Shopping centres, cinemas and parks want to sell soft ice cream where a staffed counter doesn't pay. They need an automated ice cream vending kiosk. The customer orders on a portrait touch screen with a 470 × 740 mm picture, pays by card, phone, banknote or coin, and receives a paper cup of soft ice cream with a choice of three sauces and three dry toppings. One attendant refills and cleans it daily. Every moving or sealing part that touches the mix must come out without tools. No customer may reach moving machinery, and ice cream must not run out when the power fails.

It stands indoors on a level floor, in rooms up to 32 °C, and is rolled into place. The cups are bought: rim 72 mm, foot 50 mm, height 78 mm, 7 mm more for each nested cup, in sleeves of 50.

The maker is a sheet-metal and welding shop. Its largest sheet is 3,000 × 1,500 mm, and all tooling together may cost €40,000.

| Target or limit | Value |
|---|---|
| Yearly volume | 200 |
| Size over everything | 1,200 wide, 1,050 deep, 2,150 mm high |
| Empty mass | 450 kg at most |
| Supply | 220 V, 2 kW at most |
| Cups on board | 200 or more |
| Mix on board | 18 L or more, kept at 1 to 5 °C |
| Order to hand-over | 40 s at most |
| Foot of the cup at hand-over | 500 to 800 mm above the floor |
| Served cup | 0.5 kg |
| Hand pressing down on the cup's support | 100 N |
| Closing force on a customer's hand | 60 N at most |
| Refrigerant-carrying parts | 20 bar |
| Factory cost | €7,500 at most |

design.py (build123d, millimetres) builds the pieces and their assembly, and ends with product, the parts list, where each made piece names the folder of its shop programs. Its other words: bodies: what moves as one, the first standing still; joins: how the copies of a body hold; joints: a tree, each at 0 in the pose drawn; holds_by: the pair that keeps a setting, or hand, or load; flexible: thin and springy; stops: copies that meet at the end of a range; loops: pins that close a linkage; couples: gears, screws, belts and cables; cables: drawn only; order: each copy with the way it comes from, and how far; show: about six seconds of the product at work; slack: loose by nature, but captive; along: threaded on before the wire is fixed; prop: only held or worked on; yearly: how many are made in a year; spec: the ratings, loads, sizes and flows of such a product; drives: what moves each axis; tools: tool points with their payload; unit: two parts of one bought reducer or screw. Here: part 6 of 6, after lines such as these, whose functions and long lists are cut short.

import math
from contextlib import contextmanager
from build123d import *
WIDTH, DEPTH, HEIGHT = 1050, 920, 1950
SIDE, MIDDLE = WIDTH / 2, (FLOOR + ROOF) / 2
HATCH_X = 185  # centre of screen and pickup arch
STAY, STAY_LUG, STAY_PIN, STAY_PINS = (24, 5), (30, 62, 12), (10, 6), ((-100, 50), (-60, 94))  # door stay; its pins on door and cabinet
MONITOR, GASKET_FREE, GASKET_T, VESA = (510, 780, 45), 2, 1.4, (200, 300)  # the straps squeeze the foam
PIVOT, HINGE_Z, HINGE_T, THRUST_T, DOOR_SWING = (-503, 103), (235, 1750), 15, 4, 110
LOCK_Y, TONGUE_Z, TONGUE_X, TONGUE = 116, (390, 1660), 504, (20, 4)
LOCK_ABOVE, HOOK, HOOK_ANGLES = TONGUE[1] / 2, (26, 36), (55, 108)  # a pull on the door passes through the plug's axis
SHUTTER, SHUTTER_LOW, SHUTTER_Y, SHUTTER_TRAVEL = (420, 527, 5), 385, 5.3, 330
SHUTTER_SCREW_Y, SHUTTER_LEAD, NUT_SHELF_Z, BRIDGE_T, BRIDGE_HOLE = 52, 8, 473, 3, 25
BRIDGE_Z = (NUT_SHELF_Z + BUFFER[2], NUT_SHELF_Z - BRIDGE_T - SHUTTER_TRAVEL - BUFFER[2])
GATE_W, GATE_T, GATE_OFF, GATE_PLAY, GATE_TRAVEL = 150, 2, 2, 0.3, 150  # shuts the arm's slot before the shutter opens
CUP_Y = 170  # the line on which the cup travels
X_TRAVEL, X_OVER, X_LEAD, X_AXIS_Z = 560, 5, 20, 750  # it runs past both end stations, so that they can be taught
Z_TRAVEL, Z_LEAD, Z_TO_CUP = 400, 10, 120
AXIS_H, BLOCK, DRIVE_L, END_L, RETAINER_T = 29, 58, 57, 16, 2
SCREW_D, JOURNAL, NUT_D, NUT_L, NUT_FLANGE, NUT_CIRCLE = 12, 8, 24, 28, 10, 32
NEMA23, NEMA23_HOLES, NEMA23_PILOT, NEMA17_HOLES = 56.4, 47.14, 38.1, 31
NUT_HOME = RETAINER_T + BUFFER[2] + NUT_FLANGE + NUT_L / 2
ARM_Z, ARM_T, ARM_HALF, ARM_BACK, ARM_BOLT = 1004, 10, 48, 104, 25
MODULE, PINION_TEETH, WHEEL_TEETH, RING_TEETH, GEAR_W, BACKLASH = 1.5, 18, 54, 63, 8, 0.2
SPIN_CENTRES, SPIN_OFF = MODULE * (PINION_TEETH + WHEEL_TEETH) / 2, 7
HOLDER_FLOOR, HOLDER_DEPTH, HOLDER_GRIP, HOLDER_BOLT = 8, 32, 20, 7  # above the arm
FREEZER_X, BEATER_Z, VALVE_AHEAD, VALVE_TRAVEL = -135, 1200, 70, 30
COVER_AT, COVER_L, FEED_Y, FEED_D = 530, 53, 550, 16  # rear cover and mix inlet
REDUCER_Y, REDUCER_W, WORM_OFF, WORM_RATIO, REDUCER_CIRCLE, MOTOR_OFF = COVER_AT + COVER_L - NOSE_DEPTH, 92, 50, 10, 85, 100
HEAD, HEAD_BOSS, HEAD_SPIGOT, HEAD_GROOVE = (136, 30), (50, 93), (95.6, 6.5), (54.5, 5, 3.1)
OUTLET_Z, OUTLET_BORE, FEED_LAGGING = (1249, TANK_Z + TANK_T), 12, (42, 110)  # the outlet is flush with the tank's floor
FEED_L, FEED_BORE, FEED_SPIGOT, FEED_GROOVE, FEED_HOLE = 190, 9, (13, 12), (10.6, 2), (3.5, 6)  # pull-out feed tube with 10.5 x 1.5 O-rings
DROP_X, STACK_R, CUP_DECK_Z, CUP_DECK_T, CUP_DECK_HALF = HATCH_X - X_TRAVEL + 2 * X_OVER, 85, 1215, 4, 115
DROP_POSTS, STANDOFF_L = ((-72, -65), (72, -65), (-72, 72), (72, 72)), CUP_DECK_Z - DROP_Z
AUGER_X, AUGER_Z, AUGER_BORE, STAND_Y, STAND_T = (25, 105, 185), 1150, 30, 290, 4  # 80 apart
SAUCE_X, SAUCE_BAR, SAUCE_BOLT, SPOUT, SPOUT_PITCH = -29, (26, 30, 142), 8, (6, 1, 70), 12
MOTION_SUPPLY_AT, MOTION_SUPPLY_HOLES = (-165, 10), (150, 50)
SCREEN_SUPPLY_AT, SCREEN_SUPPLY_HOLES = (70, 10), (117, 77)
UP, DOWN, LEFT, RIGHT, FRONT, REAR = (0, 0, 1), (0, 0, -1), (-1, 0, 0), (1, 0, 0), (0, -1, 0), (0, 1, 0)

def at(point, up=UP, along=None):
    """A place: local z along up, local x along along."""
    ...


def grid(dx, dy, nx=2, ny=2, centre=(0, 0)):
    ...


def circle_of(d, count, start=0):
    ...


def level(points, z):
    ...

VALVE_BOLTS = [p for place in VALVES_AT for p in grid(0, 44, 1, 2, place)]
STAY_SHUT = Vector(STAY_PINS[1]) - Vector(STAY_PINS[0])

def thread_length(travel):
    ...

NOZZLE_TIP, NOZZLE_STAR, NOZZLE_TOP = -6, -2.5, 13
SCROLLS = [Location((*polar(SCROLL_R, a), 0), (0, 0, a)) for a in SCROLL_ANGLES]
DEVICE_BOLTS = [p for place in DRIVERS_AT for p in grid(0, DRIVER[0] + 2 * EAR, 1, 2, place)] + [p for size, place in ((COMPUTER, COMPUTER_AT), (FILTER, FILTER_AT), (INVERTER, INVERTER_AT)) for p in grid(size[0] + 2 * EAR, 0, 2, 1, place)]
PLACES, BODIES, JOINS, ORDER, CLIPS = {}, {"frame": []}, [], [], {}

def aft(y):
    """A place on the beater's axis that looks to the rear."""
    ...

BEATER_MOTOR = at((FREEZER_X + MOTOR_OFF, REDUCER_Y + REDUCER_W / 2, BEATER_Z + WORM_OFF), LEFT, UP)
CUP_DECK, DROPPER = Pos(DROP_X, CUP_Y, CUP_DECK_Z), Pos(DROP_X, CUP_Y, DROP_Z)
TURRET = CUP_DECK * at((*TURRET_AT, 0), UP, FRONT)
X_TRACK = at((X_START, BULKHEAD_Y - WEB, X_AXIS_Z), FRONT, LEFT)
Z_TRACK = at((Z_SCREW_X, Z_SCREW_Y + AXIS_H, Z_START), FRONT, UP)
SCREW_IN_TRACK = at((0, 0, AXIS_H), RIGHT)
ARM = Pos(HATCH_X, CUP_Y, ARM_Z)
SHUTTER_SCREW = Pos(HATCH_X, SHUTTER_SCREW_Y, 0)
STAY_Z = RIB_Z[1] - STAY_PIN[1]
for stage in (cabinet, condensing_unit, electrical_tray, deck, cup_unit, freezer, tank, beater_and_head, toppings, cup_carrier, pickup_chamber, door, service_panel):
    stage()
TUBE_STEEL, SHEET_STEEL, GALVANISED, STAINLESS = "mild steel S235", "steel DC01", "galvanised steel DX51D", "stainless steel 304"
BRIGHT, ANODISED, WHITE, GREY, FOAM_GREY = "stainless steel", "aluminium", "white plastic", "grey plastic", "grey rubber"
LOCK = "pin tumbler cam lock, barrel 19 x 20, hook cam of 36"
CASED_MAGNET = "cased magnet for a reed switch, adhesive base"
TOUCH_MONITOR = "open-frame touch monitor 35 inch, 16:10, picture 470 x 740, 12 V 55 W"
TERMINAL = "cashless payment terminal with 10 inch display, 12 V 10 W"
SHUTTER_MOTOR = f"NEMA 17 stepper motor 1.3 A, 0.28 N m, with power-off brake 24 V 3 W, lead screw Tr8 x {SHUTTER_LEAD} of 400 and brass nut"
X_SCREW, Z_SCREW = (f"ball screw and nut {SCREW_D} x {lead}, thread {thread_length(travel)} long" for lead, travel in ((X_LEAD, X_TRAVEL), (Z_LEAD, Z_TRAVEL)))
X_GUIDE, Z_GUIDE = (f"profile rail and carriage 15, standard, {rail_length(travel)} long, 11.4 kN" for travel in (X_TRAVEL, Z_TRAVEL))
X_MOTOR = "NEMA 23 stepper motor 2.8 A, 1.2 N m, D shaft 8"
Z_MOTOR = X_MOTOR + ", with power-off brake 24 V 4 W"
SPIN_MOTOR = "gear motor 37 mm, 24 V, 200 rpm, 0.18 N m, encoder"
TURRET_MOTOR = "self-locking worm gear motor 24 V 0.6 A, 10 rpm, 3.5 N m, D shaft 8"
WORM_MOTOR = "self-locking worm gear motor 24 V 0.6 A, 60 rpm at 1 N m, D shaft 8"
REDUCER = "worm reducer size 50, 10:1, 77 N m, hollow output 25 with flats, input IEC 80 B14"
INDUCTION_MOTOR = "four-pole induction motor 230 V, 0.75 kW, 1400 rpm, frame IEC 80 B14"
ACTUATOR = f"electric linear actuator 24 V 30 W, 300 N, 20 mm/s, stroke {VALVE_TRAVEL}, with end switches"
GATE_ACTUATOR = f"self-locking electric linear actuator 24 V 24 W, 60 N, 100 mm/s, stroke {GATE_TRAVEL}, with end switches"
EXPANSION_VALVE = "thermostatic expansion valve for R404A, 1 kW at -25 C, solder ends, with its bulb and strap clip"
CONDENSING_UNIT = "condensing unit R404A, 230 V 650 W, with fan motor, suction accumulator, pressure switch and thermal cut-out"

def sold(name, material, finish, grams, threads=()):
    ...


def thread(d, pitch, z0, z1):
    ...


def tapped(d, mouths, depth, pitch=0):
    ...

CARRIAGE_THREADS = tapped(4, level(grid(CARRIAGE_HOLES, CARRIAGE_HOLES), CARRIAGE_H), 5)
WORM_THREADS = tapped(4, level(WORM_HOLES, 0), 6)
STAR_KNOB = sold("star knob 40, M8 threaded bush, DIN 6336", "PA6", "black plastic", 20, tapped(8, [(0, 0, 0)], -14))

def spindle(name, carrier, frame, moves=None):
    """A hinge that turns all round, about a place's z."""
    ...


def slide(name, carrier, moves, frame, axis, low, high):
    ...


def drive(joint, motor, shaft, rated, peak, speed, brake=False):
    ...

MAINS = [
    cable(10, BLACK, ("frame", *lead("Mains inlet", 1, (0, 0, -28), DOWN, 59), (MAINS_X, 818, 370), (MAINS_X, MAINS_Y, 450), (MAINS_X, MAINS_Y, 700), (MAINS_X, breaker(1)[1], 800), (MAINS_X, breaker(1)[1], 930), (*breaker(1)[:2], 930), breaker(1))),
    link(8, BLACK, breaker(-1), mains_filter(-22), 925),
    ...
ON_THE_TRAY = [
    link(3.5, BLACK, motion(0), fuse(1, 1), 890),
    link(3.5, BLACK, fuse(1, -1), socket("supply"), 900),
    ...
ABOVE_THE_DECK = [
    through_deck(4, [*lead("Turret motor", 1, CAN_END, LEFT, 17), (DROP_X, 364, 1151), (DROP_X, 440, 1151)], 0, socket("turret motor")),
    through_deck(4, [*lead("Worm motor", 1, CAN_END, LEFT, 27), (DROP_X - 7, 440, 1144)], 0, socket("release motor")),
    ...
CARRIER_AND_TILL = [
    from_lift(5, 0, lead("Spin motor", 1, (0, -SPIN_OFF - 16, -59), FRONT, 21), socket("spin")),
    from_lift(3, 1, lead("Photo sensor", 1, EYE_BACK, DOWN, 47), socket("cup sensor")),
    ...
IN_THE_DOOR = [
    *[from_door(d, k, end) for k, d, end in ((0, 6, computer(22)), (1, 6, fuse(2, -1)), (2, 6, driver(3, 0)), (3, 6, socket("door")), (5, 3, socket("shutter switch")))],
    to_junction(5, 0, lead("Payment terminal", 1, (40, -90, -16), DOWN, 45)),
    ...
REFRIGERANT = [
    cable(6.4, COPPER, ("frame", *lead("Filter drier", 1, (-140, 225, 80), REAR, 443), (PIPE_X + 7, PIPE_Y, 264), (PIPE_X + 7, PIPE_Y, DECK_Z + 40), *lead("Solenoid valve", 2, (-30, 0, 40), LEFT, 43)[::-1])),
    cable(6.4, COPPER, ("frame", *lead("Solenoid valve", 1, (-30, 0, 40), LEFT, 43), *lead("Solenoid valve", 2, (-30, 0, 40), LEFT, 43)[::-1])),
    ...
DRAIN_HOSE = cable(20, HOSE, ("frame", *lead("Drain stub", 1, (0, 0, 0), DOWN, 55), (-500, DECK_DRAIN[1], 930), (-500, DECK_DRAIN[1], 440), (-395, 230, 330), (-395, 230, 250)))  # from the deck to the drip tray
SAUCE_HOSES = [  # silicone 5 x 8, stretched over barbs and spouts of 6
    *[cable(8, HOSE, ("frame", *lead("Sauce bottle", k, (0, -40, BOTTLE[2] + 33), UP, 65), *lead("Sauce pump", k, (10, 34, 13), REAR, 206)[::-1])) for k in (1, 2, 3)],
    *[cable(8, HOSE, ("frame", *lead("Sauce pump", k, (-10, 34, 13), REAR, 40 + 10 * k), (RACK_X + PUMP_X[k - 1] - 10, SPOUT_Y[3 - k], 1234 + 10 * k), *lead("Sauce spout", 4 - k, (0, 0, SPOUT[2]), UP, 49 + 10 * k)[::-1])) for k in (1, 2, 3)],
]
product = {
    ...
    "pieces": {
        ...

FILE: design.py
        "Scroll pivot": sold("shoulder screw 8 x 25, M6, ISO 7379, 12.9", "alloy steel 12.9", "blackened steel", 17, thread(6, 1, 0, -11)),
        "Lock barrel": sold(LOCK, "zinc die-cast", "chrome", 21, thread(19, 1, 0, -20)),
        "Lock plug": sold(LOCK, "zinc die-cast", "chrome", 18),
        "Lock cam": sold(LOCK, "steel", "zinc steel", 12),
        "Lock nut": sold(LOCK, "steel", "zinc steel", 3.2, tapped(19, [(0, 0, 3)], 3, 1)),
        "Mains inlet": sold("mains inlet IEC 60320 C20, 250 V 16 A, screw flange", "PA6", "black plastic", 18),
        "Side insect screen": sold("insect screen 320 x 360 with magnet strip", "rubber magnet and PVC mesh", "black plastic", 75),
        "Upper insect screen": sold("insect screen 720 x 120 with adhesive frame", "PVC", "black plastic", 75),
        "Rear insect screen": sold("insect screen 720 x 460 with adhesive frame", "PVC", "black plastic", 180),
        "Note acceptor": sold("MDB banknote acceptor 24 V 10 W, stacker for 200 notes", "ABS", "black plastic", 1250),
        "Coin acceptor": sold("MDB coin acceptor 24 V 4 W, box for 50 coins", "ABS", "black plastic", 420),
        "Bulkhead grommet": {**sold("rubber grommet for a 40 mm hole in 1.5 mm sheet", "rubber EPDM", "black rubber", 7), "flexible": True},
        "Deck grommet": {**sold("rubber grommet for a 40 mm hole in 3 mm sheet", "rubber EPDM", "black rubber", 8), "flexible": True},
        "Cup deck grommet": {**sold("rubber grommet for a 40 mm hole in 4 mm sheet", "rubber EPDM", "black rubber", 9), "flexible": True},
        "Probe grommet": {**sold("rubber grommet for a 20 mm hole in 1.2 mm sheet", "rubber EPDM", "black rubber", 2), "flexible": True},
        "Reed switch": sold("reed safety switch 24 V 0.5 A, adhesive base", "ABS", WHITE, 6),
        "Door magnet": sold(CASED_MAGNET, "ABS", WHITE, 9),
        "Shutter magnet": sold(CASED_MAGNET, "ABS", WHITE, 9),
        "Magnet": {"bought": "MAGNET 6x3"},
        "Head magnet": sold("screw-in magnet M5 x 10 for a reed switch, stainless case", STAINLESS, BRIGHT, 2.5, thread(5, 0.8, 0, -10)),
        "Proximity sensor": sold("inductive proximity sensor M8 x 1, range 4 mm on all metals, 24 V 10 mA, NPN", "brass", "nickel", 14, thread(8, 1, 0.5, 42)),
        "Hall sensor": sold("Hall proximity sensor M8 x 1, range 8 mm, 24 V 10 mA, NPN", "brass", "nickel", 14, thread(8, 1, 0.5, 42)),
        "Photo sensor": sold("diffuse photoelectric sensor 24 V 20 mA, NPN", "ABS", "black plastic", 10, tapped(3, level(grid(0, 24, 1, 2), 0), 7)),
        "Monitor": sold(TOUCH_MONITOR, "steel", "black paint", 8000, tapped(6, level(grid(*VESA), -MONITOR[2]), -10)),
        "Touchscreen": sold(TOUCH_MONITOR, "glass", "#1f8fe0 plastic", 2700),
        "Payment terminal": sold(TERMINAL, "ABS", "black plastic", 480),
        "Payment display": sold(TERMINAL, "glass", "#7fcbd8 plastic", 165),
        "LED tape": sold("blue LED tape 12 V 4.5 W, 10 wide, adhesive", "silicone", WHITE, 45),
        "LED panel": sold("edge-lit LED panel 12 V 12 W, 230 x 492", "acrylic", WHITE, 750),
        "Shutter motor": sold(SHUTTER_MOTOR, "laminated steel", "black paint", 364, tapped(3, level(grid(NEMA17_HOLES, NEMA17_HOLES), 0), 4.5)),
        "Shutter screw": sold(SHUTTER_MOTOR, STAINLESS, "rolled steel", 131, thread(8, 2, 3, 400)),
        "Shutter nut": sold(SHUTTER_MOTOR, "brass", "brass", 14, tapped(8, [(0, 0, 3.5)], 15, 2)),
        "Soft edge": sold("safety contact edge 5 x 8, 396 long, 24 V 10 mA, adhesive, with lead", "rubber EPDM", "black rubber", 20),
        "Buffer ring": sold("polyurethane rubber buffer ring 24 x 14 x 20, 90 Shore A", "TPU", "black rubber", 7),
        "X ball screw": sold(X_SCREW, "bearing steel", "bright steel", 570, thread(SCREW_D, X_LEAD, 0, thread_length(X_TRAVEL)) + thread(JOURNAL, 1, -13, -21)),
        "X ball nut": sold(X_SCREW, "bearing steel", "grey steel", 137, tapped(SCREW_D, [(0, 0, NUT_L)], NUT_L + NUT_FLANGE, X_LEAD)),
        "Z ball screw": sold(Z_SCREW, "bearing steel", "bright steel", 440, thread(SCREW_D, Z_LEAD, 0, thread_length(Z_TRAVEL)) + thread(JOURNAL, 1, -13, -21)),
        "Z ball nut": sold(Z_SCREW, "bearing steel", "grey steel", 137, tapped(SCREW_D, [(0, 0, NUT_L)], NUT_L + NUT_FLANGE, Z_LEAD)),
        "X rail": sold(X_GUIDE, "bearing steel", "ground steel", 945),
        "X carriage": sold(X_GUIDE, "bearing steel", "ground steel", 180, CARRIAGE_THREADS),
        "Z rail": sold(Z_GUIDE, "bearing steel", "ground steel", 710),
        "Z carriage": sold(Z_GUIDE, "bearing steel", "ground steel", 180, CARRIAGE_THREADS),
        "Coupling": sold("clamp coupling 20 x 25, bores 6 and 8, 2 N m", "aluminium", "aluminium", 16),
        "X motor": sold(X_MOTOR, "laminated steel", "black paint", 688),
        "X motor shaft": sold(X_MOTOR, "steel", "bright steel", 12),
        "Z motor": sold(Z_MOTOR, "laminated steel", "black paint", 1040),
        "Z motor shaft": sold(Z_MOTOR, "steel", "bright steel", 12),
        "Spin motor": sold(SPIN_MOTOR, "steel", "zinc steel", 165, tapped(3, [(x, y - SPIN_OFF, 0) for x, y in circle_of(31, 6, 30)], 3)),
        "Spin motor shaft": sold(SPIN_MOTOR, "steel", "bright steel", 7),
        "Bearing 608 inner ring": {"bought": "BEARING 608"},
        "Bearing 608 outer ring": {"bought": "BEARING 608"},
        "Bearing 6802 inner ring": {"bought": "BEARING 6802"},
        "Bearing 6802 outer ring": {"bought": "BEARING 6802"},
        "Bearing 6805 inner ring": {"bought": "BEARING 6805"},
        "Bearing 6805 outer ring": {"bought": "BEARING 6805"},
        "Turret motor": sold(TURRET_MOTOR, "zinc and steel", "zinc steel", 390, WORM_THREADS),
        "Turret motor shaft": sold(TURRET_MOTOR, "steel", "bright steel", 19),
        "Worm motor": sold(WORM_MOTOR, "zinc and steel", "zinc steel", 390, WORM_THREADS),
        "Worm motor shaft": sold(WORM_MOTOR, "steel", "bright steel", 19),
        "Reducer": sold(REDUCER, "aluminium A380", "grey paint", 2100, tapped(8, level(circle_of(REDUCER_CIRCLE, 4, 45), 0), 14)),
        "Reducer wheel": sold(REDUCER, "bronze and steel", "bright steel", 950),
        "Reducer worm": sold(REDUCER, "case-hardening steel", "bright steel", 450),
        "Beater motor": sold(INDUCTION_MOTOR, "aluminium and steel", "blue paint", 7050, tapped(6, level(circle_of(100, 4, 45), 0), 12)),
        "Beater motor shaft": sold(INDUCTION_MOTOR, "steel C45", "bright steel", 2450),
        "Shaft seal": sold("beater shaft boot seal 25 x 42 x 16, food grade", "rubber NBR", "black rubber", 9),
        "Inlet bush": sold("flanged silicone sleeve 22.5 x 15.5 x 13, food grade", "silicone", "white rubber", 4),
        "Feed lagging": sold("pipe insulation 15.5 x 13, 110 long", "foam", "black rubber", 8),
        "Lid seal": sold("hollow D-section silicone cord 8 x 8, wall 0.6, joined to a frame, adhesive", "silicone", "white rubber", 30),
        "Breather": {**sold("push-in breather plug with filter membrane, for a 6.4 mm hole", "silicone", "white rubber", 1), "flexible": True},
        "Barrel probe": sold("NTC temperature probe 10 k, 4 x 7", STAINLESS, BRIGHT, 5),
        "Tank probe": sold("weld-in level and NTC temperature probe 24 V, 6 x 190", STAINLESS, BRIGHT, 35),
        "Lagging": sold("split pipe insulation 116 x 25, half shell", "foam", "black rubber", 90),
        "Head stud": {"bought": "ROD M8x50", "material": STAINLESS},
        "Hand nut": STAR_KNOB,
        "Lid knob": STAR_KNOB,
        "Head O-ring": {"bought": "ORING 104x4", "material": "silicone"},
        "Piston O-ring": {"bought": "ORING 20x3", "material": "silicone"},
        "Nozzle O-ring": {"bought": "ORING 22x1.5", "material": "silicone"},
        "Feed O-ring": {"bought": "ORING 10.5x1.5", "material": "silicone"},
        "Thumb screw": sold("knurled thumb screw M5 x 12, low, head 20 x 4", STAINLESS, BRIGHT, 11, thread(5, 0.8, 0, -12)),
        "Valve actuator": sold(ACTUATOR, "aluminium and zinc", "aluminium", 560),
        "Actuator rod": sold(ACTUATOR, "stainless steel", "chrome", 130),
        "Gate actuator": sold(GATE_ACTUATOR, "aluminium and zinc", "aluminium", 520),
        "Gate actuator rod": sold(GATE_ACTUATOR, "aluminium", "aluminium", 90),
        "Spacer": sold("spacer 12 x 6.2 x 10, stainless", STAINLESS, BRIGHT, 6.5),
        "Detent pin": sold("detent pin 6 x 32 with ring, stainless, 17 kN double shear", STAINLESS, BRIGHT, 12),
        "Solenoid valve": sold("refrigerant solenoid valve 24 V 8 W, 8 mm solder ends", "brass", "brass", 280),
        "Expansion valve": sold(EXPANSION_VALVE, "brass", "brass", 260),
        "Valve bulb": sold(EXPANSION_VALVE, "copper", "copper", 25),
        "Capillary": sold("coiled capillary tube 0.7 x 2, 3 m long, with solder ends, 3 kg/h of R404A", "copper", "copper", 90),
        "Pressure regulator": sold("evaporator pressure regulator for R404A, set to 4.5 bar (-3 C), 8 mm solder ends", "brass", "brass", 300),
        "Condenser": sold(CONDENSING_UNIT, "steel and aluminium", "black paint", 10350),
        "Condenser fan": sold(CONDENSING_UNIT, "aluminium", "aluminium", 152),
        "Compressor": sold(CONDENSING_UNIT, "steel", "black paint", 13000),
        "Filter drier": sold(CONDENSING_UNIT, "copper", "copper", 160),
        "Suction accumulator": sold(CONDENSING_UNIT, "steel", "black paint", 700),
        "Sauce pump": sold("peristaltic pump 24 V 5 W, 100 ml/min", "ABS", WHITE, 110),
        "Sauce bottle": sold("sauce canister 1.9 l with vented cap and dip tube", "PP", WHITE, 150),
        "Cup": {**sold("paper cup, rim 72", "card", WHITE, 4), "prop": True},
        "Waiting cups": {**sold("4 nested paper cups, rim 72", "card", WHITE, 16), "prop": True},
        "Cup stack": {**sold("55 nested paper cups, rim 72", "card", WHITE, 220), "prop": True},
        "Motion supply": sold("enclosed power supply 24 V 350 W, 14.6 A, 215 x 115 x 30", "aluminium", "aluminium", 760, tapped(4, level(grid(*MOTION_SUPPLY_HOLES), 0), -5)),
        "Screen supply": sold("enclosed power supply 12 V 150 W, 12.5 A, 159 x 97 x 30", "aluminium", "aluminium", 480, tapped(3, level(grid(*SCREEN_SUPPLY_HOLES), 0), -5)),
        "Stepper driver": sold("stepper driver 24 V, 4.2 A peak, step and direction", "aluminium", "black paint", 280),
        "Shutter driver": sold("stepper driver 24 V, 0.5 A at most, step and direction", "aluminium", "black paint", 200),
        "Computer": sold("fanless industrial computer 12 V 25 W with 4G, RS-232 and an MDB port with its own 24 V input", "aluminium", "black paint", 700),
        "Mains filter": sold("mains filter 250 V 16 A", "steel", "zinc steel", 200),
        "Inverter": sold("inverter 230 V, 0.75 kW, 4.2 A three-phase out, with load signal 0 to 10 V and fault contact", "ABS", GREY, 1100),
        "DIN rail": sold("top-hat rail 35 x 7.5, 230 long", "steel", "zinc steel", 75),
        "Short DIN rail": sold("top-hat rail 35 x 7.5, 150 long", "steel", "zinc steel", 49),
        "Breaker": sold("residual-current circuit breaker with overcurrent trip, 230 V C16, 30 mA, with clip for a top-hat rail", "PA6", WHITE, 210),
        "Fuse terminal": sold("fuse terminal 5 x 20 with a slow 8 A fuse, with clip for a top-hat rail", "PA6", GREY, 18),
        "Small fuse terminal": sold("fuse terminal 5 x 20 with a slow 3 A fuse, with clip for a top-hat rail", "PA6", GREY, 18),
        "Contactor": sold("contactor 230 V 16 A, three poles, coil 24 V 3 W, with clip for a top-hat rail", "PA6", GREY, 320),
        "Relay": sold("force-guided relay, two changeover contacts 24 V 8 A, coil 24 V 0.7 W, with clip for a top-hat rail", "PA6", GREY, 70),
        "Buffer module": sold("supercapacitor buffer module 24 V, 2 A for 10 s, with clip for a top-hat rail", "PA6", GREY, 250),
        "Terminal row": sold("7 terminal blocks 4 mm2, 32 A, with clip for a top-hat rail", "PA6", GREY, 70),
        "Earth terminal": sold("ring terminal M4, 2.5 mm2", "copper", "tin", 0.4),
        "Clinch standoff": {"bought": "STANDOFF M3x12"},
        "Standoff M4x45": sold("hexagon standoff M4 x 45, male and female", STAINLESS, BRIGHT, 15, thread(4, 0.7, 0, -CUP_DECK_T) + tapped(4, [(0, 0, STANDOFF_L)], 10)),
        "Bearing lock nut": sold("bearing lock nut M8 x 1 with a locking set screw, 13 x 6", "steel C45", "blackened steel", 5, tapped(8, [(0, 0, 6)], 6, 1)),
        "Circlip": {**sold("shaft circlip DIN 471 8 x 0.8, groove 7.6 x 0.9", "spring steel", "blackened steel", 0.24), "flexible": True},
        "Thin nut M8x1": {"bought": "ISO4035 M8x1"},
        "Washer M4": {"bought": "ISO7089 M4"},
        "Washer M8": {"bought": "ISO7089 M8"},
        "Screw M3x5": {"bought": "ISO4762 M3x5"},
        "Screw M3x6": {"bought": "ISO4762 M3x6"},
        "Screw M3x8": {"bought": "ISO4762 M3x8"},
        "Screw M3x10": {"bought": "ISO4762 M3x10"},
        "Screw M4x6": {"bought": "ISO4762 M4x6"},
        "Screw M4x8": {"bought": "ISO4762 M4x8"},
        "Screw M4x12": {"bought": "ISO4762 M4x12", "material": STAINLESS},
        "Screw M4x14": {"bought": "ISO4762 M4x14"},
        "Screw M4x16": {"bought": "ISO4762 M4x16"},
        "Screw M4x25": {"bought": "ISO4762 M4x25"},
        "Screw M5x14": {"bought": "ISO4762 M5x14"},
        "Screw M5x16": {"bought": "ISO4762 M5x16"},
        "Screw M5x20": {"bought": "ISO4762 M5x20"},
        "Screw M6x10": {"bought": "ISO4762 M6x10"},
        "Screw M6x12": {"bought": "ISO4762 M6x12"},
        "Screw M6x14": {"bought": "ISO4762 M6x14"},
        "Screw M6x16": {"bought": "ISO4762 M6x16"},
        "Screw M6x25": {"bought": "ISO4762 M6x25"},
        "Screw M6x35": {"bought": "ISO4762 M6x35"},
        "Screw M8x16": {"bought": "ISO4762 M8x16"},
        "Screw M8x25": {"bought": "ISO4762 M8x25"},
        "Button screw M3x6": {"bought": "ISO7380 M3x6"},
        "Button screw M4x10": {"bought": "ISO7380 M4x10"},
        "Button screw M4x30": {"bought": "ISO7380 M4x30"},
        "Button screw M5x8": {"bought": "ISO7380 M5x8"},
        "Countersunk screw M3x12": {"bought": "ISO10642 M3x12"},
        "Countersunk screw M4x8": {"bought": "ISO10642 M4x8"},
        "Countersunk screw M4x10": {"bought": "ISO10642 M4x10"},
        "Countersunk screw M4x25": {"bought": "ISO10642 M4x25", "material": STAINLESS},
        "Countersunk screw M5x16": {"bought": "ISO10642 M5x16"},
        "Hexagon screw M6x20": {"bought": "ISO4017 M6x20"},
        "Hexagon screw M8x12": {"bought": "ISO4017 M8x12", "material": STAINLESS},
        "Hexagon screw M8x16": {"bought": "ISO4017 M8x16"},
        "Set screw M4x10": {"bought": "ISO4026 M4x10", "material": STAINLESS},
        "Tapping screw 2.9x9.5": {"bought": "TAPPING 2.9x9.5", "material": STAINLESS},
        "Tapping screw 4.2x9.5": {"bought": "TAPPING 4.2x9.5"},
    },
    "bodies": BODIES,
    "joins": JOINS,

    "joints": [
        slide("x", "frame", "carriage", X_TRACK * Pos(NUT_HOME + X_OVER, 0, AXIS_H), RIGHT, X_OVER - X_TRAVEL, X_OVER),
        spindle("x screw", "frame", X_TRACK * SCREW_IN_TRACK),
        slide("z", "carriage", "lift", Z_TRACK * Pos(NUT_HOME + Z_TRAVEL, 0, AXIS_H), UP, -Z_TRAVEL, 0),
        spindle("z screw", "carriage", Z_TRACK * SCREW_IN_TRACK),
        spindle("spin", "lift", ARM, "holder"),
        spindle("pinion", "lift", ARM * Pos(0, SPIN_CENTRES)),
        spindle("turret", "frame", TURRET),
        spindle("release", "frame", DROPPER * SCROLLS[0]),
        spindle("ring", "frame", DROPPER),
        *[spindle(f"idler {k}", "frame", DROPPER * SCROLLS[k]) for k in (1, 2)],
        slide("valve", "frame", "valve", Pos(FREEZER_X, CUP_Y, BEATER_Z), UP, 0, VALVE_TRAVEL),
        spindle("beater", "frame", aft(REDUCER_Y)),
        spindle("beater rotor", "frame", BEATER_MOTOR),
        *[{**spindle(f"blade {k}", "beater", frame), "slack": True} for k, frame in enumerate(PLACES["Scraper blade"], 1)],
        *[spindle(f"auger {k + 1}", "frame", at((x, STAND_Y, AUGER_Z), REAR)) for k, x in enumerate(AUGER_X)],
        spindle("fan", "frame", PLACES["Condenser fan"][0]),
        *[{**spindle(f"lock {k + 1}", "frame", at((SIDE, LOCK_Y, z + LOCK_ABOVE), RIGHT)), "range": [0, 90], "holds_by": [f"Lock plug-{k + 1}", f"Lock barrel-{k + 1}"]} for k, z in enumerate(TONGUE_Z)],
        {**spindle("door", "frame", at((*PIVOT, HINGE_Z[0]), DOWN)), "range": [0, DOOR_SWING], "holds_by": "hand"},
        spindle("stay", "door", PLACES["Door stay"][0]),
        slide("gate", "frame", "gate", PLACES["Gate actuator rod"][0], RIGHT, -GATE_TRAVEL, 0),
        slide("shutter", "door", "shutter", SHUTTER_SCREW * Pos(0, 0, NUT_SHELF_Z), UP, -SHUTTER_TRAVEL, 0),
        spindle("shutter screw", "door", SHUTTER_SCREW * Pos(0, 0, BRIDGE_Z[0])),
    ],
    "loops": [{"between": ["stay", "frame"], "type": "slot", "at": (*STAY_PINS[1], STAY_Z), "axis": UP, "along": tuple(STAY_SHUT.normalized())}],
    "stops": [
        {"joint": "x", "at": X_OVER, "between": ["X ball nut-1", "Buffer ring-1"]},
        {"joint": "x", "at": X_OVER - X_TRAVEL, "between": ["X ball nut-1", "Buffer ring-2"]},
        {"joint": "z", "at": -Z_TRAVEL, "between": ["Z ball nut-1", "Buffer ring-3"]},
        {"joint": "z", "at": 0, "between": ["Z ball nut-1", "Buffer ring-4"]},
        {"joint": "shutter", "at": -SHUTTER_TRAVEL, "between": ["Shutter bracket-1", "Buffer ring-5"]},
        {"joint": "shutter", "at": 0, "between": ["Shutter bracket-1", "Buffer ring-6"]},
        {"joint": "valve", "at": 0, "between": ["Piston-1", "Dispensing head-1"]},
        {"joint": "valve", "at": VALVE_TRAVEL, "between": ["Actuator rod-1", "Valve actuator-1"]},
        *[{"joint": "gate", "at": end, "between": ["Gate actuator rod-1", "Gate actuator-1"]} for end in (-GATE_TRAVEL, 0)],
        {"joint": "door", "at": 0, "between": ["Lock tongue-1", "Jamb-1"]},
        {"joint": "door", "at": DOOR_SWING, "between": ["Door stay-1", "Stay pin-2"]},
    ],
    "couples": [
        {"follows": "x screw", "drive": "x", "ratio": 360 / X_LEAD, "between": ["X ball screw-1", "X ball nut-1"], "unit": True},
        {"follows": "z screw", "drive": "z", "ratio": -360 / Z_LEAD, "between": ["Z ball screw-1", "Z ball nut-1"], "unit": True},
        {"follows": "shutter screw", "drive": "shutter", "ratio": -360 / SHUTTER_LEAD, "between": ["Shutter screw-1", "Shutter nut-1"], "unit": True},
        {"follows": "pinion", "drive": "spin", "ratio": -WHEEL_TEETH / PINION_TEETH, "between": ["Spin pinion-1", "Spin wheel-1"]},
        {"follows": "ring", "drive": "release", "ratio": -PINION_TEETH / RING_TEETH, "between": ["Ring gear-1", "Drive scroll-1"]},
        *[{"follows": f"idler {k}", "drive": "ring", "ratio": -RING_TEETH / PINION_TEETH, "between": [f"Idler scroll-{k}", "Ring gear-1"]} for k in (1, 2)],
        {"follows": "beater rotor", "drive": "beater", "ratio": WORM_RATIO, "between": ["Reducer worm-1", "Reducer wheel-1"], "unit": True},
    ],
    "drives": [
        drive("x", "X motor-1", "X motor shaft-1", 140, 339, 200),
        drive("z", "Z motor-1", "Z motor shaft-1", 220, 678, 150, True),
        drive("spin", "Spin motor-1", "Spin motor shaft-1", 0.48, 1, 330),
        drive("turret", "Turret motor-1", "Turret motor shaft-1", 3.5, 5, 48),
        drive("release", "Worm motor-1", "Worm motor shaft-1", 1, 2, 360),
        *[drive(f"auger {k}", f"Worm motor-{k + 1}", f"Worm motor shaft-{k + 1}", 1, 2, 360) for k in (1, 2, 3)],
        drive("valve", "Valve actuator-1", "Actuator rod-1", 300, 300, 20),
        drive("beater", "Beater motor-1", "Beater motor shaft-1", 42, 63, 840),
        drive("shutter", "Shutter motor-1", "Shutter screw-1", 45, 45, 120, True),  # 0.11 N m at its driver's 0.5 A, of which the screw passes on 52%
        drive("gate", "Gate actuator-1", "Gate actuator rod-1", 60, 60, 100),
        drive("fan", "Condenser-1", "Condenser fan-1", 0.1, 0.1, 7800),
    ],
    "tools": [{"on": "Cup holder-1", "at": (HATCH_X, CUP_Y, ARM_Z + ARM_T + HOLDER_FLOOR), "payload_kg": 0.5}],
    # 220 V 16 A: inlet, 30 mA breaker, filter, terminal row; from there both supplies, the compressor's contactor (3.5 A) and, through the drive contactor, the inverter (9 A). The contactors switch mains only.
    # Earth: a wire and a stud each for cabinet, tray, door and service panel; the 0 V of both supplies; beater motor and compressor by the third core of their cables.
    # 12 V 12.5 A, screen supply: computer (2 A), and through an 8 A fuse and the door's junction box, which fuses each branch, the monitor (4.6 A), payment terminal (0.8 A), light box (1 A) and strip (0.8 A).
    # 24 V 14.6 A, motion supply: through an 8 A fuse the IO board, whose logic, sensors, solenoid valves and coils take 1.5 A behind a fuse of 3 A; through a 3 A fuse the buffer module (1.3 A) and the computer's MDB port (0.6 A).
    # Stop circuit: stop button, door switch and head switch lie in series with the coils of the drive contactor and the three relays; the tank's cooling goes on. The service key bridges the door's switch only.
    # Relay 1 feeds the board's motor rail (3.5 A) and the shutter's driver. Relay 2 feeds the X and Z drivers (4 A) and the board's carrier rail (1.6 A); its coil also lies behind the shutter's reed switch, so the carrier is dead while the shutter is open.
    # Relay 3 reverses the valve's actuator: picked up by the board it opens the valve, and dropped it drives the valve shut from the buffer module, also when the mains fails or the stop circuit opens.
    # X and Z motors (2.8 A): stepper drivers 1 and 2; shutter motor: its own driver of 0.5 A; step and direction from the board. Gate actuator (1 A): the board's H-bridge, on the carrier rail.
    # Beater motor (3.3 A): inverter, started by the board, which ends the freezing when the inverter's load signal shows that the ice cream is firm.
    # Turret, release and auger motors, pumps and shutter brake (motor rail), spin motor and Z brake (carrier rail) and the solenoid valves work one way only: a low-side switch each on the board.
    # Home, turret, scroll, shutter, cup, pickup and hand sensors, the shutter's contact edge, the end switches of gate and valve, spin encoder and both probes: an input each on the board. Each has a cable to the socket of its name; the door's share one.
    # Condenser fan: fed with the compressor. Note and coin acceptors: the computer's MDB port. A cable with several cores is drawn as one
    # Refrigerant: one solenoid valve feeds the barrel's jacket through the expansion valve; the other feeds the tank's coil through the capillary, and the regulator keeps that coil at -3 C. Both return through the accumulator.
    "cables": MAINS + ON_THE_TRAY + ABOVE_THE_DECK + CARRIER_AND_TILL + IN_THE_DOOR + REFRIGERANT + SAUCE_HOSES + [DRAIN_HOSE],
    "order": ORDER,
    "show": [
        {"move": {"door": DOOR_SWING}, "seconds": 1},
        {"move": {"x": DROP_X - HATCH_X, "turret": 90}, "seconds": 1},
        {"move": {"release": 360}, "seconds": 0.6},
        {"move": {"x": FREEZER_X - HATCH_X}, "seconds": 0.5},
        {"move": {"valve": VALVE_TRAVEL, "beater": 180, "fan": 360}, "seconds": 0.5},
        {"move": {"z": -60, "spin": 720, "beater": 900, "fan": 1800}, "seconds": 1.2, "steady": True},
        {"move": {"valve": 0, "x": SAUCE_X - HATCH_X}, "seconds": 0.5},
        *[{"move": {"x": x - HATCH_X, f"auger {k + 1}": 360, "spin": 900 + 180 * k}, "seconds": 0.5} for k, x in enumerate(AUGER_X)],
        {"move": {"door": 0}, "seconds": 1},
        {"move": {"lock 1": 90, "lock 2": 90, "z": -Z_TRAVEL}, "seconds": 0.6},
        {"move": {"gate": -GATE_TRAVEL}, "seconds": 0.4},
        {"move": {"shutter": -SHUTTER_TRAVEL}, "seconds": 0.8},
        {"light": True, "seconds": 0.6},
    ],
    "spec": {
        "size": [WIDTH, DEPTH, HEIGHT], "grams": 380000, "volts": 220, "watts": 2000,
        "loads": [{"joint": "beater", "newton_metres": 42}, {"in": "Jacket-1", "bar": 20}, {"on": "Cup holder-1", "newtons": 100, "way": DOWN}],
        # The passage starts at the feed tube's air inlet; the mix joins it by that tube's metering hole, and beater and pusher give the pressure
        "flows": [{"of": "ice cream mix", "bar": 0.5, "in": (FREEZER_X, FEED_Y, OUTLET_Z[1] + FEED_L), "out": (FREEZER_X, CUP_Y, BEATER_Z - HEAD[0] / 2 + NOZZLE_TIP + 1), "open": {"valve": VALVE_TRAVEL}, "shut": {"valve": 0}, "bore": 8}],
    },
}
